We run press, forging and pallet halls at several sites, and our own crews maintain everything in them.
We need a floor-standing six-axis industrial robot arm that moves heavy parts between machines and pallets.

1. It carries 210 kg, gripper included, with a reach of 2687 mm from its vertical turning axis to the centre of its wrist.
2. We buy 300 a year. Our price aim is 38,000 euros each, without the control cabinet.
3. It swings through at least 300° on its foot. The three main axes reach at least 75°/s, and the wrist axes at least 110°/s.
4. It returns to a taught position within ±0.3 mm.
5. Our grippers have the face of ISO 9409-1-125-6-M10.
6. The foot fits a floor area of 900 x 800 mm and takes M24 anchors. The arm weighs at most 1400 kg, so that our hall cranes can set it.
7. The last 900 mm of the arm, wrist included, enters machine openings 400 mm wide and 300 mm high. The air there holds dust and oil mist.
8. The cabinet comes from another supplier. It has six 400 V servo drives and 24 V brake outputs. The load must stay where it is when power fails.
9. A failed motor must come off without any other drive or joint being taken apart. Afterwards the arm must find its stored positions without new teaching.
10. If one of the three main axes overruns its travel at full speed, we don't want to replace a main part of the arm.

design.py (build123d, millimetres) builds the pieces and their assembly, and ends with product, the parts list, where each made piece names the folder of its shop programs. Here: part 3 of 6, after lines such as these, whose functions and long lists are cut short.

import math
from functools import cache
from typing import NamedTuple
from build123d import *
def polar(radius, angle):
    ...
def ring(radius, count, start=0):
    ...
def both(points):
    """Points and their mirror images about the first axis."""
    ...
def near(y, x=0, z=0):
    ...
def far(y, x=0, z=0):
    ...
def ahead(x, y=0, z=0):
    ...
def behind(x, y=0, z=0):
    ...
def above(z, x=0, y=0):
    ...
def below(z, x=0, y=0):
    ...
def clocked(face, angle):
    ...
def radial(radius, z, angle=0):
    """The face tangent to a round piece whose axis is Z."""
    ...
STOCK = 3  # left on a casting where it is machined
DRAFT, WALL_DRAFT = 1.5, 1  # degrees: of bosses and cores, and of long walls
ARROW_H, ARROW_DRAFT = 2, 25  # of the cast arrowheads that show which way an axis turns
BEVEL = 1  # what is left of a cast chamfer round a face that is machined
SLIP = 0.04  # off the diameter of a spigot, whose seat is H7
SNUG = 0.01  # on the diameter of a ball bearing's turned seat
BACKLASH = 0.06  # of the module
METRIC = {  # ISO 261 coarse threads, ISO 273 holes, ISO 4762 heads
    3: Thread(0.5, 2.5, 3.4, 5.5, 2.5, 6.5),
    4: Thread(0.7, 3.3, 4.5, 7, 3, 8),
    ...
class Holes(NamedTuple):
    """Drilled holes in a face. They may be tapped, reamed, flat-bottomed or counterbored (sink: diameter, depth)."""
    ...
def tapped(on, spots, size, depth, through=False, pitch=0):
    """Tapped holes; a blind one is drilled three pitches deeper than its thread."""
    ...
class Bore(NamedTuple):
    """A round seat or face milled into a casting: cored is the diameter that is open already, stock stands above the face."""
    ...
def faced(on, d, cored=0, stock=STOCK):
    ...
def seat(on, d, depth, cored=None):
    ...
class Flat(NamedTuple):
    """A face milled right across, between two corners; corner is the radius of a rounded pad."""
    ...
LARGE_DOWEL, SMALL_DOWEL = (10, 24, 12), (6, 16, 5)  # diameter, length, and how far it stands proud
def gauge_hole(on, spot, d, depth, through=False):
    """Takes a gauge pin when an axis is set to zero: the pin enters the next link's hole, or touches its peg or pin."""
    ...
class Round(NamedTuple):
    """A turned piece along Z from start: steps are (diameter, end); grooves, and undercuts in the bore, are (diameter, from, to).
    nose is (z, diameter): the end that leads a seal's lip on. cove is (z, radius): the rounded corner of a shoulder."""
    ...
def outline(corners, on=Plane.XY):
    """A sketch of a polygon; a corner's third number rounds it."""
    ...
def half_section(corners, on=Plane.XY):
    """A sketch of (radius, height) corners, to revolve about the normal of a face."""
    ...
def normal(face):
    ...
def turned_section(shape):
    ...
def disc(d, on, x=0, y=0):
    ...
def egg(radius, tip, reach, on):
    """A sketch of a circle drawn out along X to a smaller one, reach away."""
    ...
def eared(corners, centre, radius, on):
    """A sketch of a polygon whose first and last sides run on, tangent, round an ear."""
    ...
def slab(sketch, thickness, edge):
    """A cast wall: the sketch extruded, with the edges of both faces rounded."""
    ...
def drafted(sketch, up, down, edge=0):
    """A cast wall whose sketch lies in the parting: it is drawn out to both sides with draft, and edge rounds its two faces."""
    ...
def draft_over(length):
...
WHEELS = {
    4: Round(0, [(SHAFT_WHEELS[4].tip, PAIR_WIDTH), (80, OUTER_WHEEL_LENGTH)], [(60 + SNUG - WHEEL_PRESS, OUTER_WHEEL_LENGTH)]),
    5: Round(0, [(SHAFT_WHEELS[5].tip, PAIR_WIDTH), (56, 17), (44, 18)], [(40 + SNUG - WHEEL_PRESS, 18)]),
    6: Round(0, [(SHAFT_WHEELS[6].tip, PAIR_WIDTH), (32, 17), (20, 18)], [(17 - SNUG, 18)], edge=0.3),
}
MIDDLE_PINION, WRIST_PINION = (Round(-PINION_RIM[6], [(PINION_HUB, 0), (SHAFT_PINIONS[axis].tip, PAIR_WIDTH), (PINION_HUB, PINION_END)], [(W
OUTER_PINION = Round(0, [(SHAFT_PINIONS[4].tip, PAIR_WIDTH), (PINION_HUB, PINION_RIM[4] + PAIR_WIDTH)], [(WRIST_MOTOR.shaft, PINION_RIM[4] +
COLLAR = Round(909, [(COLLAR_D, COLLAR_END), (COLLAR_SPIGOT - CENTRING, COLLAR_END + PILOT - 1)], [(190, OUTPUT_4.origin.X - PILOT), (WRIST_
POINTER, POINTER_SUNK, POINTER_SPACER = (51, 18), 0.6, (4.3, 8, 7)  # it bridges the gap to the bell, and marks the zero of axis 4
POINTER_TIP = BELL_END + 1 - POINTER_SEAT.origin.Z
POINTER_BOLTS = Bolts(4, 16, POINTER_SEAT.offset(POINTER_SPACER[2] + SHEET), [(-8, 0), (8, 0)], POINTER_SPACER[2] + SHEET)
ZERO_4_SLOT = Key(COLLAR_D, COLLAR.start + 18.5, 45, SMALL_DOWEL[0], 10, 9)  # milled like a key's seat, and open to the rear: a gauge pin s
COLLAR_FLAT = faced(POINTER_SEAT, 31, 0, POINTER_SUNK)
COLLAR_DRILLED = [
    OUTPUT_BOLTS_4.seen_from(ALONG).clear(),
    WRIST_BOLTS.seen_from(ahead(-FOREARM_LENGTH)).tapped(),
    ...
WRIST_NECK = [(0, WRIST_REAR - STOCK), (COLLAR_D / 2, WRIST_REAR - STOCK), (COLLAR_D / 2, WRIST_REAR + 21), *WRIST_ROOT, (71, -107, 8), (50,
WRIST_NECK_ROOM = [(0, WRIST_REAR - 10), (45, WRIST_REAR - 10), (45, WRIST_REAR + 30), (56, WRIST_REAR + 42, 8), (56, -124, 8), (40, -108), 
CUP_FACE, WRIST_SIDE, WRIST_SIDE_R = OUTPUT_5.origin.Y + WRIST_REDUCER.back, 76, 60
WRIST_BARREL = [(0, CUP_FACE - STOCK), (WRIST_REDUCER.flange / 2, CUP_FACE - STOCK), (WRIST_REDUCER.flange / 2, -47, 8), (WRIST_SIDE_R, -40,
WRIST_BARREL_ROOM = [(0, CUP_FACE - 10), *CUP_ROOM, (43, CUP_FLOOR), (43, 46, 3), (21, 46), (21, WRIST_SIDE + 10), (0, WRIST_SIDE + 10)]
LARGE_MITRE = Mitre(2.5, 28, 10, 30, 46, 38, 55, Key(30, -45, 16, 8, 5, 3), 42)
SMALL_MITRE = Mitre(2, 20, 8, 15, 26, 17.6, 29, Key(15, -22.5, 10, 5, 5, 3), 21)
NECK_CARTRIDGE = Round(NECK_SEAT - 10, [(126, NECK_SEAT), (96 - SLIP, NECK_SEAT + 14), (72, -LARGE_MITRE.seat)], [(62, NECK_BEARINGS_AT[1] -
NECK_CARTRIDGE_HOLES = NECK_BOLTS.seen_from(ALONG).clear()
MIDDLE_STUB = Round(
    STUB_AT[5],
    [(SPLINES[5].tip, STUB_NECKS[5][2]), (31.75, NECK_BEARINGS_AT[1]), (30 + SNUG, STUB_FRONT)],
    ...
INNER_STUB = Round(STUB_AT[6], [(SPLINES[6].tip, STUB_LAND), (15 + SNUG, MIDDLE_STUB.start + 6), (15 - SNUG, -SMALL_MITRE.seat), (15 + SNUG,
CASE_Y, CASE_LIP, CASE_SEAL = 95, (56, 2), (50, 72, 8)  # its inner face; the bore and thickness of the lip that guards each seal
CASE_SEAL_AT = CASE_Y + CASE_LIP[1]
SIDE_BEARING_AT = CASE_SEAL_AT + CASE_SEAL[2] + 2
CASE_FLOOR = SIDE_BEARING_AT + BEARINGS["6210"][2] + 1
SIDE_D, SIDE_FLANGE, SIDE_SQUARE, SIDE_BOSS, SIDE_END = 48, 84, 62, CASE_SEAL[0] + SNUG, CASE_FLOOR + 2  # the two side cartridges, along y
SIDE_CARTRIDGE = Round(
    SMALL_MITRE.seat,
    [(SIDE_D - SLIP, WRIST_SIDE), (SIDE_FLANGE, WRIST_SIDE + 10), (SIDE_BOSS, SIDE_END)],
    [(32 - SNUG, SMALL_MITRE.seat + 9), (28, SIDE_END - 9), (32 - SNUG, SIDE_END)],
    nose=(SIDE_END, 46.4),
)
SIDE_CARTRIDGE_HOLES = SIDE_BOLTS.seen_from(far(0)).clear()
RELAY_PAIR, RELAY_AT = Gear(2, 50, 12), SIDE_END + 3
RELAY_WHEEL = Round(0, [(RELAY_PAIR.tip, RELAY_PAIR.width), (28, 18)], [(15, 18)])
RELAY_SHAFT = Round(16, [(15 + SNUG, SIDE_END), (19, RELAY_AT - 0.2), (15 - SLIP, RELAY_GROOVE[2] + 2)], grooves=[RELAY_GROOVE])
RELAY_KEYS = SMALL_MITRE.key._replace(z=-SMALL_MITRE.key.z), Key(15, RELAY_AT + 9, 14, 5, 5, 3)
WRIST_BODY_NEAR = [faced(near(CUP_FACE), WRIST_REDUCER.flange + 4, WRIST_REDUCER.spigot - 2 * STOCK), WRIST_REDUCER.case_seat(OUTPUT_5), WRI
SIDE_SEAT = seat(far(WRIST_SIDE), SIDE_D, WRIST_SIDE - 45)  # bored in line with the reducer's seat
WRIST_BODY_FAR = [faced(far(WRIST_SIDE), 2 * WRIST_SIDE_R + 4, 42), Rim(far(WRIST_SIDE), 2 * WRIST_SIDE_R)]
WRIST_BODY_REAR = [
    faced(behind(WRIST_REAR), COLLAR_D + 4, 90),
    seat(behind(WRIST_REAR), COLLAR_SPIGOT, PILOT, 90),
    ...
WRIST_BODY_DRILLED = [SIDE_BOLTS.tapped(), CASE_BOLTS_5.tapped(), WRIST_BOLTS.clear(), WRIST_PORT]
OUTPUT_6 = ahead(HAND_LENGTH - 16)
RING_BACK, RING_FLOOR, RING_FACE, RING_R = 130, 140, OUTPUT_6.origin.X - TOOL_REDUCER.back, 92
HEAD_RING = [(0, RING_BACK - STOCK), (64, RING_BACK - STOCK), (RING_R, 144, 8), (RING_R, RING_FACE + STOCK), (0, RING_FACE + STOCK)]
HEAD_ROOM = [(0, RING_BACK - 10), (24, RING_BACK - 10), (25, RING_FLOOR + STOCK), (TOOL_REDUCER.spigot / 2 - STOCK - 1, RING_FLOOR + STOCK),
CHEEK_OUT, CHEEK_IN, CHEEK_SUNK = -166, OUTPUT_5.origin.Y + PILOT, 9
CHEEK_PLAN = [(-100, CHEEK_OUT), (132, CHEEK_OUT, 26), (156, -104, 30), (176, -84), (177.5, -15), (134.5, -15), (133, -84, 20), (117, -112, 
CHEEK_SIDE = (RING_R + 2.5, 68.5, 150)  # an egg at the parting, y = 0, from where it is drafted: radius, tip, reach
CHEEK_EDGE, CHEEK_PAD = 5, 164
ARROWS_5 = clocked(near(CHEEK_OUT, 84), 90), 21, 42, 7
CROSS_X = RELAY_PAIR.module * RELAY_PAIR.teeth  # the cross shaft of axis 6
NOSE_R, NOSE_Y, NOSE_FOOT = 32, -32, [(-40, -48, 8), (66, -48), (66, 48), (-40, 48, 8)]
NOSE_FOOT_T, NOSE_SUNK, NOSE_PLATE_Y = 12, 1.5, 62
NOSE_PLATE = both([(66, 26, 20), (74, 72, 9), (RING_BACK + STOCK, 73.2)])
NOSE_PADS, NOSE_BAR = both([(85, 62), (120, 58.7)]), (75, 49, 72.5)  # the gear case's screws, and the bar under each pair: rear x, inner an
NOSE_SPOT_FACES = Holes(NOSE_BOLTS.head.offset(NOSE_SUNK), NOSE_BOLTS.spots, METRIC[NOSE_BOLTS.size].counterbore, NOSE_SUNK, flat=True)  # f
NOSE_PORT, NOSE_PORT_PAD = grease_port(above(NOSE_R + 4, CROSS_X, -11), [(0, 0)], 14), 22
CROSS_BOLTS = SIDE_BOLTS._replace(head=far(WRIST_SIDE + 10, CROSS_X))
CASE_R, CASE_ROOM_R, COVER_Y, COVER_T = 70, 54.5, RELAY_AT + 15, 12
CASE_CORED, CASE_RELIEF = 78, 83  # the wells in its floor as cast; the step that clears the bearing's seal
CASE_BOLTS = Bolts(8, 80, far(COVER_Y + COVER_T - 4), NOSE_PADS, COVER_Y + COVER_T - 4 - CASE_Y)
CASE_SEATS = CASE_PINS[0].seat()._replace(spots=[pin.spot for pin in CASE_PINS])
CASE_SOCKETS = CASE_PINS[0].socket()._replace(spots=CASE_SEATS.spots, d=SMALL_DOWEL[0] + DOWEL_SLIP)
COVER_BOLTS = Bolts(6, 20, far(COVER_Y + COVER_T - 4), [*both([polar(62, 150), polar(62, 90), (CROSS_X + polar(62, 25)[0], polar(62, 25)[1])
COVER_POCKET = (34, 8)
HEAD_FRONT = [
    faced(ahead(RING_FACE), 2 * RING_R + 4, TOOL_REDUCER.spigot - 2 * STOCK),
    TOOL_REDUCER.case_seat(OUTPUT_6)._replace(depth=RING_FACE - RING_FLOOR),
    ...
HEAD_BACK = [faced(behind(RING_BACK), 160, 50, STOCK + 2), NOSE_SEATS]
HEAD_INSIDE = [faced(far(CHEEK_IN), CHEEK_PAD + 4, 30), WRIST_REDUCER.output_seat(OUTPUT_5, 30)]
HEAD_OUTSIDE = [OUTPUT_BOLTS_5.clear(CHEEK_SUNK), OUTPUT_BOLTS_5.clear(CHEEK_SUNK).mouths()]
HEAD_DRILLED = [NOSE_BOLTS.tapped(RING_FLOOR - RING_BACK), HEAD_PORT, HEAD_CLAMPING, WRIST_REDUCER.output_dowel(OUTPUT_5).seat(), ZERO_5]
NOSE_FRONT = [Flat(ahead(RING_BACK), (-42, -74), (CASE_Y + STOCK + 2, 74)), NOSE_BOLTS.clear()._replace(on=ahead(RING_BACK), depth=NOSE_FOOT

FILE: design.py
NOSE_FAR = [Flat(far(CASE_Y), (70, -74), (RING_BACK + 2, 74), STOCK + 1), faced(far(WRIST_SIDE, CROSS_X), SIDE_FLANGE + 4, 42, STOCK + 1.5), seat(far(WRIST_SIDE, CROSS_X), SIDE_D, WRIST_SIDE - SMALL_MITRE.back + 2), CROSS_BOLTS.tapped(), CASE_BOLTS.tapped(), CASE_SEATS]
CASE_NEAR = [Flat(near(CASE_Y), (-CASE_R - 2, -CASE_R - 2), (CROSS_X + CASE_R + 2, CASE_R + 2)), CASE_SOCKETS]
CASE_FAR = [
    Flat(far(COVER_Y), (-CASE_R - 2, -CASE_R - 2), (CROSS_X + CASE_R + 2, CASE_R + 2)),
    seat(far(CASE_FLOOR), BEARINGS["6210"][1] - SNUG, CASE_FLOOR - SIDE_BEARING_AT, CASE_CORED - 2),
    *(cut for x in (0, CROSS_X) for cut in (
        Bore(far(CASE_FLOOR, x), CASE_RELIEF, CASE_FLOOR - SIDE_BEARING_AT + 1, CASE_LIP[0] - 2 * STOCK),
        seat(far(SIDE_BEARING_AT - 1, x), CASE_SEAL[1], CASE_SEAL[2] + 1, CASE_LIP[0] - 2 * STOCK),
        Bore(far(CASE_SEAL_AT, x), CASE_LIP[0], CASE_LIP[1] + 1, CASE_LIP[0] - 2 * STOCK),
    )),
    CASE_BOLTS.clear()._replace(on=far(COVER_Y), depth=COVER_Y - CASE_Y),
    COVER_BOLTS.tapped(),
]
COVER_NEAR = [Flat(near(COVER_Y), (-CASE_R - 2, -CASE_R - 2), (CROSS_X + CASE_R + 2, CASE_R + 2)), *(seat(near(COVER_Y, x), *COVER_POCKET, 0) for x in (0, CROSS_X))]
COVER_PORT = grease_port(far(COVER_Y + COVER_T), both([(CROSS_X / 2, 40)]), COVER_T)
COVER_DRILLED = [*(bolts.clear(4)._replace(depth=COVER_T) for bolts in (CASE_BOLTS, COVER_BOLTS)), COVER_PORT]
OUTPUT_BOLTS_6 = TOOL_REDUCER.output_bolts(OUTPUT_6, 20, 7.5)
TOOL_SPIGOT = 40
TOOL_FLANGE = Round(OUTPUT_6.origin.X - 3, [(TOOL_SPIGOT - SLIP, OUTPUT_6.origin.X), (160, HAND_LENGTH)], [(0, HAND_LENGTH - 8), (80, HAND_LENGTH)], edge=0.8)  # ISO 9409-1-125-6-M10
RELAY_PHASE = -180 / SMALL_MITRE.teeth  # how the wrist's gears stand in mesh
CROSS_PHASE = RELAY_PAIR.meshing(RELAY_PAIR, 0, RELAY_PHASE - HEAD_DROOP)
TOOL_PORT = grease_port(above(TOOL_FLANGE.inside[0][1]), [(0, 0)], TOOL_FLANGE.inside[0][1] - TOOL_FLANGE.start)
ZERO_6 = gauge_hole(ahead(TOOL_FLANGE.outside[-1][0] / 2), (SMALL_DOWEL[0], HAND_LENGTH - 8), SMALL_DOWEL[0], 8)  # beside the dowel hole in the reducer's flange
TOOL_HOLES = [OUTPUT_BOLTS_6.seen_from(ALONG).clear(8.5), tapped(above(HAND_LENGTH), ring(62.5, 6), 10, 16, True), Holes(above(HAND_LENGTH), [polar(62.5, 90)], 10, 16, True, ream=True), TOOL_PORT]
TOOL_MOUTHS = [holes.mouths() for holes in TOOL_HOLES]
TOOL_DRILLED = [TOOL_REDUCER.output_dowel(OUTPUT_6).seen_from(ALONG).seat(), ZERO_6]


# ---------------------------------------------------------------- castings: a body, the room in it, and what is machined


def blend(casting, radius):
    """Rounds the corner in which the last feature meets the casting."""
    fillet(casting.edges(Select.NEW), radius)


def cored_hole(d, parting, up, down):
    """Takes a hole out of the casting that is being built; it widens both ways from the parting."""
    for reach in filter(None, (up, -down)):
        extrude(disc(d, parting), reach, taper=-DRAFT, mode=Mode.SUBTRACT)


def arrowheads(on, base, tip, half):
    """Two raised arrowheads on a face, that point both ways along its X."""
    for way in (0, 180):
        extrude(outline([(base, -half, 1), (tip, 0, 1), (base, half, 1)], clocked(on.offset(ARROW_H), way)), -2 * ARROW_H, taper=-ARROW_DRAFT)


@cache
def base_body():
    with BuildPart() as base:
        extrude(outline(FOOT, above(PAD_H)), FOOT_H - PAD_H, taper=DRAFT)
        fillet(base.faces().sort_by(Axis.Z)[-1].edges(), 4)
        revolve(half_section(BASE_CONE), Axis.Z)
        for x0, x1, inner in FOOT_PADS:
            for side in (1, -1):
                with BuildSketch(above(PAD_H)):
                    add(outline(FOOT))
                    offset(amount=-2)
                    add(outline([(x0, side * inner), (x1, side * inner), (x1, side * 400), (x0, side * 400)]), mode=Mode.INTERSECT)
                extrude(amount=-PAD_H - STOCK, taper=DRAFT)
        with BuildPart() as hood:
            loft([outline(both([(x, half, HOOD_CORNER), (HOOD_FRONT, half)]), above(z)) for z, x, half in HOOD])
            fillet(hood.faces().sort_by(Axis.Z)[-1].edges().filter_by(lambda edge: edge.center().X < HOOD_FRONT - 1), 6)
            rod(2 * WELL_R + 10, 0, NECK_TOP, Mode.SUBTRACT)
        blend(base, 8)
        with BuildPart() as stop_lug:
            extrude(outline(BASE_LUG, clocked(above(BASE_LUG_TOP), STOP_1_ANGLE + 180)), FOOT_H - 10 - BASE_LUG_TOP, taper=-1)
            fillet(stop_lug.faces().sort_by(Axis.Z)[-1].edges(), 3)
        drain_pad = both([(NECK_R, DRAIN_PAD / 2), (DRAIN_END + 0.4, DRAIN_PAD / 2, 8)])
        add(slab(outline(drain_pad, clocked(above(FOOT_H - 10), DRAIN_ANGLE)), DRAIN_MOUTH.origin.Z + 30 - FOOT_H, 4))
    return base.part


@cache
def base_room():
    with BuildPart() as room:
        revolve(half_section(BASE_CAVE), Axis.Z)
        with BuildPart():
            extrude(outline(both([(PANEL_X + PANEL_WALL, HOOD[1][2] - HOOD_WALL, 10), (HOOD_FRONT, HOOD[1][2] - HOOD_WALL)]), above(FOOT_H)), HOOD[1][0] - HOOD_WALL - FOOT_H)
            rod(2 * NECK_R + 4, DECK_PLATE[0] - 1, NECK_TOP, Mode.SUBTRACT)
        block((-400, -400, -10), (PANEL_X + PANEL_WALL, 400, NECK_TOP), Mode.SUBTRACT)
        with BuildSketch(PANEL):
            RectangleRounded(*PANEL_RECESS, PANEL_CORNER)
        extrude(amount=110)
        with BuildSketch(PANEL):
            RectangleRounded(*PANEL_WINDOW, PANEL_CORNER)
        extrude(amount=-70)
    return room.part


def make_base():
    with BuildPart() as base:
        add(base_body())
        add(base_room(), mode=Mode.SUBTRACT)
        machine(*BASE_UNDERSIDE, *BASE_TOP, BASE_JACKS, *BASE_DRILLED)
    return base.part


def reducer_cup(radius, parting):
    """The ring that takes an arm reducer's case and the wall behind it that takes the motor, as heights above the output face, as is the parting.
    Both faces are cast with a chamfer, which leaves no sharp edge when they are machined."""
    face, mount = -ARM_REDUCER.back, -ARM_REDUCER.length - MOTOR_GAP
    ridge = radius + draft_over(face - 2 - parting)
    rim = [(radius, face - 2, 2), (ridge, parting), (ridge - draft_over(parting - mount - 4), mount + 4, 14)]
    return [(0, face + STOCK), (163, face + STOCK), (168, face - 2), *rim, (114, mount + 4), (107, mount - STOCK), (0, mount - STOCK)]


def reducer_room(output):
    front, floor, hole = ARM_REDUCER.back - 10, ARM_REDUCER.length + MOTOR_GAP - MOTOR_WALL, PINION_POCKET / 2
    corners = [(0, front), *ARM_REDUCER.cored(front, floor), (hole + 0.5, floor), (hole - 0.5, floor + MOTOR_WALL + 10), (0, floor + MOTOR_WALL + 10)]
    with BuildPart() as room:
        revolve(half_section([(radius, -depth) for radius, depth in corners], output), normal(output))
    return room.part


def deck_plate(plan, low, high, edge):
    """A level plate of the carousel, between two heights at the parting. Its faces are drafted across the robot, and its rim up and down."""
    reach = 400
    fall = draft_over(reach)
    with BuildPart() as plate:
        add(drafted(plan, high - CORE_JOINT + 1, CORE_JOINT - low + 1))
        extrude(outline([(0, low), (reach, low + fall), (reach, high - fall), (0, high), (-reach, high - fall), (-reach, low + fall)], ALONG), reach, both=True, mode=Mode.INTERSECT)
        level = plate.faces().filter_by(lambda face: abs(face.normal_at().Z) > 0.9)
        fillet(level.edges().filter_by(lambda rim: abs(rim.center().Y) > 1), edge)
    return plate.part

@cache
def carousel_body():
    parting, joint = near(0), above(CORE_JOINT)
    with BuildPart() as carousel:
        add(drafted(outline(PEDESTAL, parting), 1 - PEDESTAL_FLARE[0][0], 1 + PEDESTAL_FLARE[1][0]))
        extrude(outline(PEDESTAL_FLARE, ahead(200)), 400, mode=Mode.INTERSECT)
        revolve(half_section(PEG_BOSS, PEG_FACE), normal(PEG_FACE))
        revolve(half_section(reducer_cup(CHEEK_R, OUTPUT_2_Y), CASE_2), normal(CASE_2))
        width, length, corner = EYE_PAD_SIZE
        with BuildSketch(near(0, EYE_PAD.origin.X, EYE_PAD.origin.Z + draft_over(length / 2) - length / 2), mode=Mode.PRIVATE) as eye_pad:
            RectangleRounded(width, length, corner)
        add(drafted(eye_pad.sketch, 5, length))
        for angle in SHOULDER_STOP_ANGLES:
            root = Plane(clocked(near(0, SHOULDER_X, SHOULDER_Z), angle).location * Pos(SHOULDER_STOP_R - SHOULDER_STOP_REACH, 0))
            add(drafted(egg(SHOULDER_STOP_ROOT, STOP_BOSS / 2, SHOULDER_STOP_REACH, root), STOCK - SHOULDER_STOP_Y, SHOULDER_STOP_Y - STOP_POST.start, 3))
        rise = -ZERO_2.on.origin.Y
        add(drafted(egg(ZERO_EAR * 0.8, ZERO_EAR / 2, ZERO_EAR, Plane(ZERO_2.on.location * Pos(ZERO_2_R - ZERO_EAR, 0, -rise))), rise, ZERO_EAR_T - rise))
        add(drafted(eared(BEAM, (TRUNNION_X, TRUNNION_Z), EAR_R, parting), -BEAM_Y, BEAM_Y + BRACKET_T, BRACKET_EDGE))
        revolve(half_section(DECK), Axis.Z)
        add(deck_plate(outline(APRON, joint), *APRON_Z, 5))
        with BuildSketch(JUNCTION_AT.offset(-STOCK + 1)):
            add(outline(JUNCTION_PAD))
            offset(amount=2 * STOCK)
        extrude(amount=DOME_TOP - DECK_TOP, taper=-2 * DRAFT, mode=Mode.SUBTRACT)
        with BuildPart() as pad:
            extrude(outline(JUNCTION_PAD, JUNCTION_AT.offset(-17)), 17 + STOCK, taper=DRAFT)
            chamfer(pad.faces().sort_by(Axis.Z)[-1].edges(), STOCK + BEVEL)
        with BuildPart():
            extrude(outline(TIE_LUG, joint.offset(1)), TIE_LUG_TOP - CORE_JOINT - 1, taper=WALL_DRAFT)
            split(bisect_by=far(APRON[4][1]), keep=Keep.BOTTOM)
        add(deck_plate(eared(ROOT, STOP_1_AT, STOP_BOSS / 2 + 6, joint), *ROOT_Z, 4))
        add(drafted(disc(STOP_BOSS, joint, *STOP_1_AT), STOP_1_Z - STOP_POST.start - CORE_JOINT, CORE_JOINT - STOP_1_Z + STOCK))
        add(drafted(eared(BRACKET, (TRUNNION_X, TRUNNION_Z), EAR_R, near(BRACKET_Y - BRACKET_T / 2)), BRACKET_T / 2, BRACKET_T / 2, BRACKET_EDGE))
        arrowheads(*ARROWS_1)
        for face in TRUNNION_FACES:
            extrude(disc(TRUNNION_BOSS_D, face.offset(STOCK)), -BRACKET_T / 2, taper=-DRAFT)
        with BuildSketch(above(DECK_TOP, *MOTOR_1_AT)) as tower:
            Circle(MOTOR_TOWER / 2)
            for angle in (45, -45):
                SlotCenterToCenter(MAIN_MOTOR.bolt_circle, MOTOR_ARM, rotation=angle)
            fillet(tower.vertices().filter_by(lambda corner: Vector(corner).length < MOTOR_TOWER / 2 + 1), 10)
        extrude(amount=MOUNT_1.origin.Z + STOCK - DECK_TOP, taper=DRAFT)
        for spot in TRUNK_SPOTS:
            extrude(disc(TRUNK_BOSS, TRUNK_BOSS_TOP, *spot), -16, taper=-5)
        for face in SHOULDER_STOPS:
            cored_hole(STOP_CORED, face.offset(SHOULDER_STOP_Y), 20, 160)
        cored_hole(STOP_CORED, above(CORE_JOINT, *STOP_1_AT), 55, 40)
        for y in (BRACKET_Y - BRACKET_T / 2, 0):
            cored_hole(TRUNNION_CORED, near(y, TRUNNION_X, TRUNNION_Z), 30, 30)
    return carousel.part


def gear_cave():
    """The room under the dome, and the notch that clears the end of the pinion."""
    with BuildPart() as room:
        extrude(disc(PINION_POCKET, above(DECK_Z, *MOTOR_1_AT)), GEAR_Z - DECK_Z, taper=2 * DRAFT)
        extrude(disc(2 * GEAR_CAVE[2][0] - 1, above(DECK_Z)), GEAR_Z - DECK_Z, taper=WALL_DRAFT, mode=Mode.INTERSECT)
        revolve(half_section(GEAR_CAVE), Axis.Z)
    return room.part


def pinion_room():
    top, floor, well = MOUNT_1.origin.Z + 10, GEAR_Z - 10, DECK_Z + BASE_REDUCER.land - 1
    corners = [(0, well), (PINION_WELL / 2, well), (PINION_WELL / 2 + 1, floor), (PINION_POCKET / 2 - 2, floor), (PINION_POCKET / 2, top), (0, top)]
    with BuildPart() as room:
        revolve(half_section(corners, above(0, *MOTOR_1_AT)), normal(MOUNT_1))
    return room.part


def pedestal_room():
    with BuildPart() as room:
        add(drafted(outline(POCKET_SECTION, ahead(POCKET_PARTING)), 180, 25))
        extrude(outline(PEDESTAL_POCKET, near(240)), 400, mode=Mode.INTERSECT)
    return room.part


@cache
def carousel_casting():
    with BuildPart() as carousel:
        add(carousel_body())
        for room in (gear_cave(), pinion_room(), pedestal_room(), reducer_room(CASE_2)):
            add(room, mode=Mode.SUBTRACT)
    return carousel.part


def make_carousel():
    with BuildPart() as carousel:
        add(carousel_casting())
        machine(*CAROUSEL_UNDERSIDE, *CAROUSEL_TOP, *CAROUSEL_NEAR, *CAROUSEL_BRACKET, *CAROUSEL_FAR, PEG_HOLE, APRON_HOLES, *CAROUSEL_CLAMPING, *CAROUSEL_DRILLED)
    return carousel.part


def arm_outline(y, inset):
    """The lower arm from the side: two hubs, and two hollow arcs that touch both and leave the waist."""
    drops = SHOULDER_HUB_R - WAIST, ELBOW_HUB_R - WAIST
    spans = lambda arc: [math.sqrt(drop * (2 * (arc + WAIST) + drop)) for drop in drops]
    arc = 3000
    for _ in range(40):
        arc *= (ARM_LENGTH / sum(spans(arc))) ** 2
    centre, elbow = Vector(spans(arc)[0], arc + WAIST), Vector(ARM_LENGTH, 0)
    low, high = centre.normalized() * (SHOULDER_HUB_R - inset), elbow + (centre - elbow).normalized() * (ELBOW_HUB_R - inset)
    with BuildSketch(near(y)) as sketch:
        with BuildLine():
            for side in (1, -1):
                ThreePointArc((low.X, side * low.Y), (centre.X, side * (WAIST - inset)), (high.X, side * high.Y))
            ThreePointArc(low, (inset - SHOULDER_HUB_R, 0), (low.X, -low.Y))
            ThreePointArc(high, (ARM_LENGTH + ELBOW_HUB_R - inset, 0), (high.X, -high.Y))
        make_face()
    return sketch.sketch


def lug(corners, on, y_from, y_to):
    """A lug across the lower arm, drafted both ways from its parting."""
    with BuildPart() as cast:
        for y in (y_from, y_to):
            extrude(outline(corners, on), ARM_PARTING - y, taper=1)
    return cast.part


def lug_foot():
    parting = clocked(near(ARM_PARTING, ARM_LENGTH), ELBOW_LUG[0])
    foot = disc(LUG_FOOT_D, parting, LUG_FOOT_AT)
    with BuildPart() as root:
        extrude(foot, ARM_PARTING - ELBOW_LUG[2], taper=WALL_DRAFT)
        extrude(disc(2 * BUTTRESS_R, parting.offset(ARM_PARTING - LUG_FOOT_Y)), LUG_FOOT_Y - ELBOW_LUG[2] - 1, taper=-DRAFT, mode=Mode.SUBTRACT)
        across = Plane((ARM_LENGTH, 0, 0), parting.y_dir, -parting.x_dir)
        extrude(outline([(-LUG_FOOT_D, ARM_PARTING - 1), (-LUG_FOOT_D, LUG_FOOT_Y - 1), *BUTTRESS, (LUG_FOOT_D, LUG_FOOT_Y - 1), (LUG_FOOT_D, ARM_PARTING - 1)], across), LUG_FOOT_D, both=True, mode=Mode.INTERSECT)
        extrude(foot, 6, taper=WALL_DRAFT)
    return root.part


@cache
def arm_body():
    with BuildPart() as arm:
        loft([arm_outline(*level) for level in ARM_LEVELS], ruled=True)
        extrude(outline(ARM_CREST), 200, both=True, mode=Mode.INTERSECT)
        loft([egg(*shape, near(y)) for y, *shape in SHOULDER_BOSS], ruled=True)
        add(lug_foot())
        for x, y in ((0, OUTPUT_2_Y), (ARM_LENGTH, OUTPUT_3_Y)):
            extrude(disc(HUB_PAD - 2, far(y + PILOT + STOCK, x)), -2 * PILOT - 2 * STOCK, taper=-2)
            extrude(disc(HUB_RECESS, far(y + PILOT + STOCK, x)), -2 * PILOT - STOCK, taper=10, mode=Mode.SUBTRACT)
        with BuildPart() as crank:
            add(lug(CRANK_LUG, near(ARM_PARTING), CRANK_Y[0], CRANK_Y[1] - STOCK))
            chamfer(crank.faces().sort_by(Axis.Y)[0].edges(), STOCK + BEVEL)
        for x, (angle, tip, reach) in ((0, SHOULDER_LUG), (0, BACK_LUG), (ARM_LENGTH, ELBOW_LUG)):
            flank = [(LUG_ROOT, -LUG_TIP - LUG_FLANK * (tip - LUG_ROOT)), (tip, -LUG_TIP, LUG_TIP - 1)]
            add(lug(both(flank), clocked(near(ARM_PARTING, x), angle), reach, ARM_PARTING - 6))
        add(lug(MARK_LUG, near(ARM_PARTING, ARM_LENGTH), ARM_PARTING + MARK_T / 2, ARM_PARTING - MARK_T / 2))
        blend(arm, 4)
        for face in OVAL_FACES:
            with BuildSketch(face):
                SlotOverall(OVAL_SIZE[0] + 6, OVAL_SIZE[1] + 6)
            extrude(amount=-4 * OVAL_PAD, taper=-30)
            blend(arm, 4)
        arrowheads(*ARROWS_2)
    return arm.part


def arm_wells():
    """The open recesses of the two hubs."""
    with BuildPart() as wells:
        loft([egg(*shape, near(y)) for y, *shape in SHOULDER_WELL], ruled=True)
        loft([egg(*shape, clocked(near(y, ARM_LENGTH), 180)) for y, *shape in ELBOW_WELL], ruled=True)
    return wells.part


@cache
def arm_room():
    floor = OUTPUT_2_Y - HUB_FLOOR
    with BuildPart() as room:
        loft([arm_outline(*level) for level in ARM_ROOM_LEVELS], ruled=True)
        extrude(outline(ARM_ROOM), 200, both=True, mode=Mode.INTERSECT)
        for face in OVAL_FACES:
            with BuildSketch(face.offset(-OVAL_WALL)):
                SlotOverall(*OVAL_SIZE)
            extrude(amount=OVAL_WALL / 2, taper=-20, mode=Mode.SUBTRACT)
        add(arm_wells())
        ring_wall = [(HUB_RING[1], -floor - 5), (HUB_RING[0], -floor - 5), (HUB_RING[0] - 1, -RIB_TOP[0] + 2, 5), (HUB_RING[1] + 1, -RIB_TOP[0] + 2, 5)]
        revolve(half_section(ring_wall, near(0)), Axis.Y, mode=Mode.SUBTRACT)
        extrude(disc(RING_BOSS, near(RIB_TOP[0] - 4), *RING_BOSS_AT), RIB_TOP[0] - floor - 9, taper=-1, mode=Mode.SUBTRACT)
        for angle in RIB_ANGLES:
            spoke = clocked(near(0), angle)
            with BuildPart(mode=Mode.SUBTRACT) as rib:
                crest = [(sum(HUB_RING) / 2, -floor - 5), (SHOULDER_HUB_R, -floor - 5), (SHOULDER_HUB_R, -RIB_TOP[1]), (sum(HUB_RING) / 2, -RIB_TOP[0] - 4)]
                extrude(half_section(crest, spoke), RIB_T / 2, both=True)
                fillet(rib.edges().sort_by(Edge.length.fget)[-2:], RIB_T / 3)
    return room.part


def clevis_room():
    """The gap for the rod eye between the two crank lugs, and the cored pin hole."""
    with BuildPart() as room:
        extrude(outline(both([(SHOULDER_HUB_R - 30, 130), (CRANK_R + 70, 130)]), clocked(near(BALANCER_Y), 90)), CLEVIS_GAP / 2, both=True)
        extrude(disc(2 * SHOULDER_HUB_R + 2, near(BALANCER_Y)), CLEVIS_GAP, both=True, mode=Mode.SUBTRACT)
        extrude(disc(30, CRANK_FACE.offset(10)), CRANK_Y[1] - CRANK_Y[0] - 20)
    return room.part


def make_lower_arm():
    with BuildPart() as arm:
        add(arm_body())
        add(arm_room(), mode=Mode.SUBTRACT)
        add(clevis_room(), mode=Mode.SUBTRACT)
        machine(*ARM_INSIDE, *ARM_OUTSIDE, CRANK_BORE, *ARM_CLAMPING, *ARM_PORTS, *ARM_MARKS, *ARM_MOUTHS)
    return arm.part


@cache
def elbow_body():
    parting, reach = near(ELBOW_PARTING), (ELBOW_PARTING - WEB_Y[0], WEB_Y[1] - ELBOW_PARTING)
    flange, front = FOREARM_FLANGE / 2, BOX_FRONT + STOCK
    with BuildPart() as housing:
        extrude(outline(BOX, ahead(BOX_REAR + 1)), EAR_X[1] - BOX_REAR - 1)
        fillet(housing.faces().sort_by(Axis.X)[-1].edges(), 6)
        for face in ELBOW_MOUNTS.values():
            with BuildSketch(face.offset(STOCK)):
                RectangleRounded(WRIST_MOTOR_PAD - 0.5, WRIST_MOTOR_PAD - 0.5, WRIST_MOTOR.bolt)
            extrude(amount=-2 * STOCK, taper=-DRAFT)
        line = ahead(0, 0, FOREARM_OFFSET)
        revolve(half_section([(0, BOX_CAVE[1] + 1), (flange + 1, BOX_CAVE[1] + 5), (flange, front), (0, front)], line), normal(line))
        with BuildPart():
            for y, z in EARS:
                extrude(egg(EAR_D / 2 + draft_over(y - ELBOW_PARTING), EAR_D / 2, y - ELBOW_PARTING, ahead(BOX_CAVE[1], ELBOW_PARTING, z)), EAR_X[1] - BOX_CAVE[1] - 1)
            extrude(outline([(EAR_X[0] - 3, -100), (EAR_X[0] - 4, ELBOW_PARTING), (EAR_X[0], 170), (front, 170), (front, -100)]), 400, mode=Mode.INTERSECT)
        with BuildPart():
            add(drafted(outline(WEB, parting), *reach, WEB_EDGE))
            for y, way in zip(WEB_FLOOR, (1, -1)):
                extrude(outline(WEB_POCKET, near(y)), way * 30, taper=-DRAFT, mode=Mode.SUBTRACT)
        ear = Plane(clocked(parting, ELBOW_STOP_ANGLES[1]).location * Pos(ELBOW_STOP_R - ELBOW_EAR_REACH, 0))
        add(drafted(egg(ELBOW_EAR_ROOT, STOP_BOSS / 2, ELBOW_EAR_REACH, ear), *reach, 4))
        add(drafted(disc(STOP_BOSS, parting, *polar(ELBOW_STOP_R, ELBOW_STOP_ANGLES[0])), reach[0], ELBOW_BOSS_END - ELBOW_PARTING))
        revolve(half_section(reducer_cup(ELBOW_RING_R, OUTPUT_3_Y - ELBOW_PARTING), CASE_3), Axis.Y)
        for face, through in zip(ELBOW_STOPS, (0, reach[1] + 1)):
            cored_hole(STOP_CORED, face.offset(face.origin.Y - ELBOW_PARTING), reach[0] + 1, through)
    return housing.part


def gear_room():
    """The room of the wrist's spur gears, with its four openings drawn out beyond the box."""
    rear, front = BOX_CAVE
    with BuildPart() as room:
        add(drafted(outline(BOX_INSIDE, ahead((rear + front) / 2)), (front - rear) / 2, (front - rear) / 2))
        add(drafted(disc(FOREARM_SPIGOT - 2 * STOCK + 1, ahead(front, 0, FOREARM_OFFSET)), BOX_FRONT + CORE_PLUG - front, 0))
        for mount in ELBOW_MOUNTS.values():
            add(drafted(disc(WRIST_MOTOR.spigot - 2 * STOCK, mount.offset(BOX_REAR - rear)), rear - BOX_REAR + CORE_PLUG, 0))
    return room.part


@cache
def elbow_casting():
    with BuildPart() as housing:
        add(elbow_body())
        for room in (gear_room(), reducer_room(CASE_3)):
            add(room, mode=Mode.SUBTRACT)
    return housing.part


def make_elbow_housing():
    with BuildPart() as housing:
        add(elbow_casting())
        machine(*ELBOW_NEAR, *ELBOW_FAR, *ELBOW_FRONT, *ELBOW_REAR_FACES, *ELBOW_REAR, EAR_HOLES, WEB_HOLES, *ELBOW_DRILLED)
    return housing.part


@cache
def forearm_body():
    rear, front = FOREARM_TURNED.start - STOCK, BELL_END + STOCK
    with BuildPart() as forearm:
        root = [(0, rear), (FOREARM_SPIGOT / 2 + STOCK, rear), (FOREARM_SPIGOT / 2 + STOCK, BOX_FRONT - STOCK), (FOREARM_FLANGE / 2, BOX_FRONT - STOCK)]
        revolve(half_section([*root, *FOREARM_OUTSIDE, (BELL_R, front), (0, front)], ALONG), Axis.X)
        for x in FOREARM_PADS:
            with BuildPart() as pad:
                extrude(disc(FOREARM_PAD_D, above(TUBE_R - 6, x)), FOREARM_PAD_TOP - TUBE_R + 6, taper=DRAFT)
                fillet(pad.edges().sort_by(Axis.Z)[-1], 2)
            blend(forearm, 5)
        with BuildPart() as pad:
            with BuildSketch(above(TUBE_R - 6, FOREARM_FLAT_AT)):
                SlotOverall(*FOREARM_FLAT[:2])
            extrude(amount=FOREARM_FLAT[2] + 6, taper=DRAFT)
            fillet(pad.faces().sort_by(Axis.Z)[-1].edges(), 1.5)
        extrude(disc(BELL_BOSS, BELL_PORT.on), BELL_R - BELL_BOSS_TOP - 12, taper=-5)
    return forearm.part


@cache
def forearm_room():
    rear, front = FOREARM_TURNED.start - 10, BELL_END + 10
    with BuildPart() as room:
        revolve(half_section([(0, rear), (FOREARM_INSIDE[0][0], rear), *FOREARM_INSIDE, (FOREARM_INSIDE[-1][0], front), (0, front)], ALONG), Axis.X)
    return room.part


def make_forearm():
    with BuildPart() as forearm:
        add(forearm_body())
        add(forearm_room(), mode=Mode.SUBTRACT)
        revolve(half_section(FOREARM_TURNED.contour() + FOREARM_TURNED.contour(inner=True)[::-1], ALONG), Axis.X, mode=Mode.INTERSECT)
        machine(FOREARM_LAND, *FOREARM_RIMS, *FOREARM_DRILLED)
    return forearm.part


@cache
def wrist_body_body():
    with BuildPart() as wrist:
        revolve(half_section(WRIST_NECK, ALONG), Axis.X)
        revolve(half_section(WRIST_BARREL, far(0)), Axis.Y)
    return wrist.part


@cache
def wrist_body_room():
    with BuildPart() as room:
        revolve(half_section(WRIST_NECK_ROOM, ALONG), Axis.X)
        revolve(half_section(WRIST_BARREL_ROOM, far(0)), Axis.Y)
    return room.part


def make_wrist_body():
    with BuildPart() as wrist:
        add(wrist_body_body())
        add(wrist_body_room(), mode=Mode.SUBTRACT)
        machine(*WRIST_BODY_NEAR, *WRIST_BODY_FAR, SIDE_SEAT, *WRIST_BODY_REAR, *WRIST_BODY_DRILLED)
    return wrist.part

@cache
def head_body():
    with BuildPart() as head:
        add(drafted(egg(*CHEEK_SIDE, near(0)), 200, 0))
        extrude(outline(CHEEK_PLAN), 100, both=True, mode=Mode.INTERSECT)
        outer = head.faces().sort_by(Axis.Y)[0]
        fillet(outer.edges().filter_by(lambda edge: edge.center().X < CHEEK_PLAN[1][0] - 30), CHEEK_EDGE)
        extrude(disc(CHEEK_PAD, far(CHEEK_IN + STOCK)), -2 * STOCK, taper=-DRAFT)
        extrude(disc(34, far(CHEEK_IN + STOCK)), -STOCK - PILOT - 2, taper=2 * DRAFT, mode=Mode.SUBTRACT)
        arrowheads(*ARROWS_5)
        revolve(half_section(HEAD_RING, ALONG), Axis.X)
    return head.part


def head_room():
    with BuildPart() as room:
        revolve(half_section(HEAD_ROOM, ALONG), Axis.X)
    return room.part


def make_wrist_head():
    with BuildPart() as head:
        add(head_body())
        add(head_room(), mode=Mode.SUBTRACT)
        machine(*HEAD_FRONT, *HEAD_BACK, *HEAD_INSIDE, *HEAD_OUTSIDE, *HEAD_DRILLED)
    return head.part


@cache
def nose_body():
    """Every wall is drafted from the foot, which is the parting."""
    front = RING_BACK + STOCK
    foot, rear, fall = behind(front), CROSS_X - NOSE_R - 4, draft_over(front - CROSS_X + NOSE_R + 4)
    walls = [
        (both([(CROSS_X - NOSE_R, NOSE_R, NOSE_R - 1), (front, NOSE_R + fall)]), NOSE_Y, NOSE_PLATE_Y + 2),
        (NOSE_PLATE, NOSE_PLATE_Y, WRIST_SIDE + STOCK),
    ]
    with BuildPart() as nose:
        for side, y0, y1 in walls:
            with BuildPart():
                extrude(outline(side, far(y0 - 2)), y1 - y0 + 4)
                extrude(outline([(rear, y0), (front, y0 - fall), (front, y1 + fall), (rear, y1)]), CASE_Y, both=True, mode=Mode.INTERSECT)
        extrude(outline(NOSE_FOOT, foot), NOSE_FOOT_T + STOCK, taper=WALL_DRAFT)
        end, inner, outer = NOSE_BAR
        for side in (1, -1):
            extrude(outline([(y, side * z) for y, z in ((WRIST_SIDE - 4, inner), (CASE_Y + STOCK + 1, inner), (CASE_Y + STOCK + 1, outer), (WRIST_SIDE - 4, outer))], foot), front - end, dir=(-1, 0, 0), taper=WALL_DRAFT)
        x, y, z = NOSE_PORT.on.origin
        with BuildSketch(behind(front, y, z - NOSE_PORT.depth / 2)):
            RectangleRounded(NOSE_PORT_PAD + 2, NOSE_PORT.depth + 1, 3)
        extrude(amount=front - x + NOSE_PORT_PAD / 2, taper=WALL_DRAFT)
    return nose.part


def nose_room():
    cored, chamber = SIDE_D / 2 - STOCK, SIDE_D / 2 + 1
    with BuildPart() as room:
        corners = [(0, NOSE_Y + 7), (chamber, NOSE_Y + 8), (chamber, SMALL_MITRE.back - 1), (cored, SMALL_MITRE.back), (cored, CASE_Y + 10), (0, CASE_Y + 10)]
        revolve(half_section(corners, far(0, CROSS_X)), normal(far(0, CROSS_X)))
        extrude(disc(SIDE_D, ahead(CROSS_X)), RING_BACK + 10 - CROSS_X, taper=WALL_DRAFT)
    return room.part


def make_angle_housing():
    with BuildPart() as nose:
        add(nose_body())
        add(nose_room(), mode=Mode.SUBTRACT)
        machine(*NOSE_FRONT, *NOSE_FAR, NOSE_SPOT_FACES, NOSE_PORT)
    return nose.part


def stadium(radius, y):
    with BuildSketch(far(y, CROSS_X / 2)) as sketch:
        SlotCenterToCenter(CROSS_X, 2 * radius)
    return sketch.sketch


def gear_case_casting():
    with BuildPart() as case:
        extrude(stadium(CASE_R + 0.5, CASE_Y - STOCK), COVER_Y - CASE_Y + 2 * STOCK, taper=1)
        extrude(stadium(CASE_ROOM_R + 0.5, COVER_Y + STOCK), CASE_FLOOR - COVER_Y - STOCK, taper=DRAFT, mode=Mode.SUBTRACT)
        for x in (0, CROSS_X):
            extrude(disc(CASE_CORED, far(CASE_FLOOR + 1, x)), SIDE_BEARING_AT + 1 - CASE_FLOOR, taper=DRAFT, mode=Mode.SUBTRACT)
            extrude(disc(CASE_LIP[0] - 2 * STOCK + 1, far(SIDE_BEARING_AT + STOCK, x)), CASE_Y - SIDE_BEARING_AT - 2 * STOCK - 1, taper=DRAFT, mode=Mode.SUBTRACT)
    return case.part


def make_gear_case():
    with BuildPart() as case:
        add(gear_case_casting())
        machine(*CASE_NEAR, *CASE_FAR)
    return case.part


def gear_cover_casting():
    with BuildPart() as cover:
        extrude(stadium(CASE_R, COVER_Y - STOCK), COVER_T + STOCK, taper=1)
        fillet(cover.faces().sort_by(Axis.Y)[-1].edges(), 2)
    return cover.part


def make_gear_cover():
    with BuildPart() as cover:
        add(gear_cover_casting())
        machine(*COVER_NEAR, *COVER_DRILLED)
    return cover.part


def square_head(x, half=HEAD_HALF, corner=HEAD_CORNER):
    """The balancer's square head, its sides drafted from the middle."""
    side = half - half * math.tan(math.radians(1))
    return outline([(half, 0), (side, half, corner), (-side, half, corner), (-half, 0), (-side, -half, corner), (side, -half, corner)], ahead(x))


@cache
def barrel_body():
    with BuildPart() as barrel:
        loft([square_head(BARREL_NECK, BARREL_R - 2, BARREL_R - 12), square_head(BARREL_HEAD), square_head(BARREL_FRONT + STOCK)], ruled=True)
        chamfer(barrel.faces().sort_by(Axis.X)[-1].edges(), STOCK + BEVEL)
        revolve(half_section(BARREL_OUTSIDE, ALONG), Axis.X)
        for side in BARREL_SIDES:
            extrude(disc(TRUNNION_BOSS - 4, side.offset(STOCK)), -34, taper=-3)
            blend(barrel, 8)
        for x, side, d, height in BARREL_PADS:
            extrude(disc(d - 4, (above if side > 0 else below)(side * (BARREL_R + height), x)), -height - 6, taper=-8)
            blend(barrel, 5)
    return barrel.part


def barrel_room():
    with BuildPart() as room:
        revolve(half_section(BARREL_INSIDE, ALONG), Axis.X)
    return room.part


def make_balancer_barrel():
    with BuildPart() as barrel:
        add(barrel_body())
        add(barrel_room(), mode=Mode.SUBTRACT)
        machine(*BARREL_TURNED, BARREL_RIM, *BARREL_MILLED[0], *BARREL_MILLED[1], *BARREL_DRILLED)
    return barrel.part


def front_plate_body():
    with BuildPart() as plate:
        add(drafted(square_head(PLATE_PARTING), PLATE_FRONT + STOCK - PLATE_PARTING, PLATE_PARTING - BARREL_FRONT + STOCK))
        chamfer(plate.faces().filter_by(Axis.X).edges(), STOCK + BEVEL)
        extrude(disc(PLATE_SPIGOT + 2 * STOCK, behind(BARREL_FRONT - STOCK)), SPIGOT_T, taper=DRAFT)
        for d, rise in [*PLATE_STEPS, (GUIDE_D, GUIDE_LENGTH)]:
            extrude(disc(d + 2 * STOCK, ahead(SPRING_SEAT - STOCK - rise)), rise, taper=-1)
    return plate.part


def make_front_plate():
    with BuildPart() as plate:
        add(front_plate_body())
        revolve(half_section(PLATE_TURNED.contour() + PLATE_TURNED.contour(inner=True)[::-1], ALONG), Axis.X, mode=Mode.INTERSECT)
        extrude(disc(PLATE_GROOVE[0], ahead(PLATE_GROOVE[1])), PLATE_GROOVE[2] - PLATE_GROOVE[1], mode=Mode.SUBTRACT)
        machine(PLATE_BOLTS.clear(), PLATE_NIPPLE)
    return plate.part


def rod_eye_casting():
    with BuildPart() as eye:
        for side in (near(0), far(0)):
            extrude(disc(EYE_D, side), EYE_WIDTH / 2 + STOCK, taper=DRAFT)
        shank = [(0, EYE_SHANK - STOCK), (EYE_NECK / 2 - 2, EYE_SHANK - STOCK + 1), (EYE_NECK / 2, EYE_SHANK + 14), (EYE_WAIST / 2, -EYE_D / 2 - 4), (EYE_WAIST / 2, -EYE_D / 4 - 6), (0, -EYE_D / 4 - 6)]
        revolve(half_section(shank, ALONG), Axis.X)
        extrude(outline(both([(EYE_SHANK + 6, EYE_NECK / 2 - 4), (-EYE_D / 4 + 4, EYE_D / 2 - 6)]), near(0)), EYE_BUSH / 4, both=True, taper=20)
        for side in (near(0), far(0)):
            extrude(disc(36, side), EYE_WIDTH, taper=-DRAFT, mode=Mode.SUBTRACT)
    return eye.part


def make_rod_eye():
    with BuildPart() as eye:
        add(rod_eye_casting())
        machine(*EYE_MILLED[0], *EYE_MILLED[1], EYE_BORE, *EYE_GREASED, *EYE_DRILLED)
    return eye.part


# ---------------------------------------------------------------- turned pieces


def turn(shape):
    revolve(turned_section(shape), Axis.Z)


def key_outline(key):
    with BuildSketch(radial(key.floor, key.z)) as sketch:
        SlotOverall(key.length, key.width)
    return sketch.sketch


def key_seat(key):
    extrude(key_outline(key.seat), key.height, mode=Mode.SUBTRACT)


def keyway(key, begin, end, sides=1):
    half = (key.width + key.play) / 2
    block((-key.roof * (sides - 1), -half, begin - 1), (key.roof, half, end + 1), Mode.SUBTRACT)


def splined_socket(axis):
    extrude(outline(spline_socket(SPLINES[axis]), above(SHAFT_END[axis])), -SPLINES[axis].width - 1, mode=Mode.SUBTRACT)


def make_cable_tube():
    with BuildPart() as tube:
        turn(CABLE_TUBE)
    return tube.part


def make_trunnion_pin():
    with BuildPart() as pin:
        turn(TRUNNION_PIN)
        machine(TRUNNION_PIN_HOLES, TRUNNION_PIN_HOLES.mouths(), TRUNNION_BORE, TRUNNION_NIPPLE)
    return pin.part


def make_crank_pin():
    with BuildPart() as pin:
        turn(CRANK_PIN)
        machine(CRANK_PIN_HOLES, CRANK_PIN_HOLES.mouths())
    return pin.part


def make_stop_post():
    with BuildPart() as post:
        turn(STOP_POST)
    return post.part


def make_drain_pipe():
    return sleeve(DRAIN_PIPE[0] - 2 * DRAIN_PIPE[1], DRAIN_PIPE[0], 0, DRAIN_LENGTH)


def make_spring_guide():
    with BuildPart() as guide:
        turn(SPRING_GUIDE)
    return guide.part


def make_drawbar():
    with BuildPart() as bar:
        turn(BAR)
    return bar.part


def make_piston():
    with BuildPart() as piston:
        turn(PISTON)
        machine(PISTON_VENTS)
    return piston.part


def make_guide_bush():
    with BuildPart() as bush:
        turn(GUIDE_BUSH)
    return bush.part


def make_outer_shaft():
    with BuildPart() as shaft:
        turn(OUTER_SHAFT)
        key_seat(WHEEL_KEYS[4])
        splined_socket(4)
    return shaft.part


def make_middle_shaft():
    with BuildPart() as shaft:
        turn(MIDDLE_SHAFT)
        key_seat(WHEEL_KEYS[5])
        splined_socket(5)
    return shaft.part


def make_inner_shaft():
    with BuildPart() as shaft:
        turn(INNER_SHAFT)
        key_seat(WHEEL_KEYS[6])
        splined_socket(6)
    return shaft.part


def make_middle_stub():
    with BuildPart() as stub:
        turn(MIDDLE_STUB)
        key_seat(LARGE_MITRE.key)
        cut_teeth(SPLINES[5], MIDDLE_STUB.start)
    return stub.part


def make_inner_stub():
    with BuildPart() as stub:
        turn(INNER_STUB)
        key_seat(SMALL_MITRE.key)
        cut_teeth(SPLINES[6], INNER_STUB.start)
    return stub.part


def make_relay_shaft():
    with BuildPart() as shaft:
        turn(RELAY_SHAFT)
        for key in RELAY_KEYS:
            key_seat(key)
    return shaft.part


def make_wrist_collar():
    with BuildPart() as collar:
        turn(COLLAR)
        machine(COLLAR_FLAT, *COLLAR_DRILLED)
        extrude(key_outline(ZERO_4_SLOT), ZERO_4_SLOT.height, mode=Mode.SUBTRACT)
    return collar.part


def make_neck_cartridge():
    with BuildPart() as cartridge:
        turn(NECK_CARTRIDGE)
        machine(NECK_CARTRIDGE_HOLES)
    return cartridge.part


def make_side_cartridge():
    with BuildPart() as cartridge:
        turn(SIDE_CARTRIDGE)
        Box(SIDE_SQUARE, SIDE_SQUARE, 2 * SIDE_END, mode=Mode.INTERSECT)
        machine(SIDE_CARTRIDGE_HOLES)
    return cartridge.part


def make_tool_flange():
    with BuildPart() as flange:
        turn(TOOL_FLANGE)
        machine(*TOOL_HOLES, *TOOL_MOUTHS, *TOOL_DRILLED)
    return flange.part


# ---------------------------------------------------------------- spur gears, with a tooth and the keyway on +X


def half_tooth(module, teeth, radius):
    """Half the angle that an involute tooth takes at a radius, less its share of the backlash."""
    pitch_radius, pressure = module * teeth / 2, math.radians(20)
    flank = math.acos(min(1, pitch_radius * math.cos(pressure) / radius))
    involute = lambda angle: math.tan(angle) - angle
    return math.degrees((math.pi / 2 - BACKLASH) * module / (2 * pitch_radius) + involute(pressure) - involute(flank))


def cut_teeth(gear, begin):
    module, radius, pitch = gear.module, gear.module * gear.teeth / 2, 360 / gear.teeth
    root, foot = radius - 1.25 * module, max(radius - 0.9 * module, radius * math.cos(math.radians(20)))
    flank = [(r, half_tooth(module, gear.teeth, r)) for r in (foot, radius + module / 4, radius + 1.2 * module)]
    floor = flank[0][1] + math.degrees(0.2 * module / root)
    with BuildSketch() as gap:
        with BuildLine():
            for side in (lambda angle: angle, lambda angle: pitch - angle):
                Line(polar(root, side(floor)), polar(foot, side(flank[0][1])))
                ThreePointArc(*(polar(r, side(angle)) for r, angle in flank))
            for r, angle in ((root, floor), flank[-1]):
                Line(polar(r, angle), polar(r, pitch - angle))
        make_face()
    with BuildSketch(above(begin - 1)) as gaps:
        with PolarLocations(0, gear.teeth):
            add(gap.sketch)
    extrude(gaps.sketch, gear.width + 2, mode=Mode.SUBTRACT)


def spline_socket(spline):
    """The corners of the socket that a spline slides into, with half its backlash again."""
    inner, outer = (d / 2 for d in spline.socket)
    radii = inner - 0.1, spline.module * spline.teeth / 2 + spline.module / 5, outer
    flank = [(r, half_tooth(spline.module, spline.teeth, r) + math.degrees(0.75 * spline.backlash / r)) for r in radii]
    return [polar(r, 360 * k / spline.teeth + side * angle) for k in range(spline.teeth) for side in (-1, 1) for r, angle in flank[::-side]]


def rim(gear, blank):
    """Where a blank's teeth begin."""
    return next(end for d, end in blank.outside if d == gear.tip) - gear.width


def spur_gear(gear, blank, key, keyways=1):
    with BuildPart() as wheel:
        turn(blank)
        keyway(key, blank.start, blank.end, keyways)
        cut_teeth(gear, rim(gear, blank))
    return wheel.part


def make_centre_gear():
    return spur_gear(CENTRE_GEAR, CENTRE_GEAR_BLANK, CENTRE_KEY)


def make_base_pinion():
    return spur_gear(PINION_1, PINION_1_BLANK, MAIN_MOTOR.pinion_key)


def make_outer_pinion():
    return spur_gear(SHAFT_PINIONS[4], OUTER_PINION, WRIST_MOTOR.pinion_key)


def make_middle_pinion():
    return spur_gear(SHAFT_PINIONS[5], MIDDLE_PINION, WRIST_MOTOR.pinion_key)


def make_wrist_pinion():
    return spur_gear(SHAFT_PINIONS[6], WRIST_PINION, WRIST_MOTOR.pinion_key)


def make_outer_wheel():
    return spur_gear(SHAFT_WHEELS[4], WHEELS[4], WHEEL_KEYS[4])


def make_middle_wheel():
    return spur_gear(SHAFT_WHEELS[5], WHEELS[5], WHEEL_KEYS[5])


def make_inner_wheel():
    return spur_gear(SHAFT_WHEELS[6], WHEELS[6], WHEEL_KEYS[6])


def make_relay_wheel():
    return spur_gear(RELAY_PAIR, RELAY_WHEEL, RELAY_KEYS[1], keyways=2)


# ---------------------------------------------------------------- sheet, springs and the board


def pierce(*bolt_sets):
    for bolts in bolt_sets:
        with Locations(*bolts.spots):
            Circle(METRIC[bolts.size].clearance / 2, mode=Mode.SUBTRACT)


def connector_plate_blank():
    with BuildSketch() as blank:
        RectangleRounded(*PANEL_SIZE, PANEL_CORNER)
        with Locations((POWER_SOCKET_AT, 0)):
            RectangleRounded(*POWER_CUTOUT, 3, mode=Mode.SUBTRACT)
        with Locations((DATA_SOCKET_AT, 0)):
            Circle(DATA_CUTOUT / 2, mode=Mode.SUBTRACT)
        with Locations(GROMMET_AT):
            Circle(GROMMET[0] / 2, mode=Mode.SUBTRACT)
        pierce(PANEL_BOLTS)
    return blank.sketch


def make_connector_plate():
    with BuildPart() as plate:
        extrude(connector_plate_blank(), PANEL_T)
        machine(*PANEL_TAPPED)
    return plate.part


def oval_plate_blank():
    with BuildSketch() as blank:
        SlotOverall(*OVAL_SIZE)
        pierce(OVAL_BOLTS[0], OVAL_CENTRE_BOLTS[0])
    return blank.sketch


def make_oval_plate():
    with BuildPart() as plate:
        extrude(oval_plate_blank(), SHEET)
    return plate.part


def barrel_cap_blank():
    with BuildSketch() as blank:
        Circle(CAP_D / 2)
        Circle(CAP_VENT / 2, mode=Mode.SUBTRACT)
        pierce(CAP_BOLTS)
    return blank.sketch


def make_barrel_cap():
    with BuildPart() as cap:
        extrude(barrel_cap_blank(), CAP_T)
    return cap.part


def bearing_plate_blank():
    with BuildSketch() as blank:
        Circle(BEARING_PLATE[1] / 2)
        Circle(BEARING_PLATE[0] / 2, mode=Mode.SUBTRACT)
        pierce(BEARING_PLATE_BOLTS)
    return blank.sketch


def make_bearing_plate():
    with BuildPart() as plate:
        extrude(bearing_plate_blank(), BEARING_PLATE_T)
    return plate.part


def zero_pointer_blank():
    length, width = POINTER
    with BuildSketch() as blank:
        add(outline(both([(POINTER_TIP, 1), (POINTER_TIP + 4, width / 2, 2), (POINTER_TIP + length, width / 2, 2)])))
        pierce(POINTER_BOLTS)
    return blank.sketch


def make_zero_pointer():
    with BuildPart() as pointer:
        extrude(zero_pointer_blank(), SHEET)
    return pointer.part

def fitting_leg():
    """The bracket's leg, from its bend outward, in x and z of the elbow housing."""
    root = EAR_X[1] + BRACKET_SHEET + BRACKET_BEND
    with BuildSketch() as leg:
        add(eared([(root, FITTING_FOOT[2]), (root, FITTING_FOOT[1]), (root + 12, FITTING_FOOT[1])], FITTING_AT, FITTING_LEG, Plane.XY))
        with Locations(FITTING_AT):
            Circle(FITTING_THREAD / 2 + 0.25, mode=Mode.SUBTRACT)
    return leg.sketch


def make_fitting_bracket():
    end, low, high = FITTING_FOOT
    bend = BRACKET_SHEET + BRACKET_BEND
    with BuildPart() as bracket:
        block((EAR_X[1], FITTING_Y + bend, low), (EAR_X[1] + BRACKET_SHEET, end, high))
        with BuildSketch(above(low, EAR_X[1] + bend, FITTING_Y + bend)):
            Circle(bend)
            Circle(BRACKET_BEND, mode=Mode.SUBTRACT)
            Rectangle(bend, bend, align=Align.MAX, mode=Mode.INTERSECT)
        extrude(amount=high - low)
        with BuildSketch(near(FITTING_Y + BRACKET_SHEET)):
            add(fitting_leg())
        extrude(amount=BRACKET_SHEET)
        machine(FITTING_BOLTS.clear())
    return bracket.part


def spring_envelope(spring):
    return sleeve(spring.outside - 2 * spring.wire, spring.outside, 0, spring.fitted)


def make_outer_spring():
    return spring_envelope(OUTER_SPRING)


def make_middle_spring():
    return spring_envelope(MIDDLE_SPRING)


def make_inner_spring():
    return spring_envelope(INNER_SPRING)
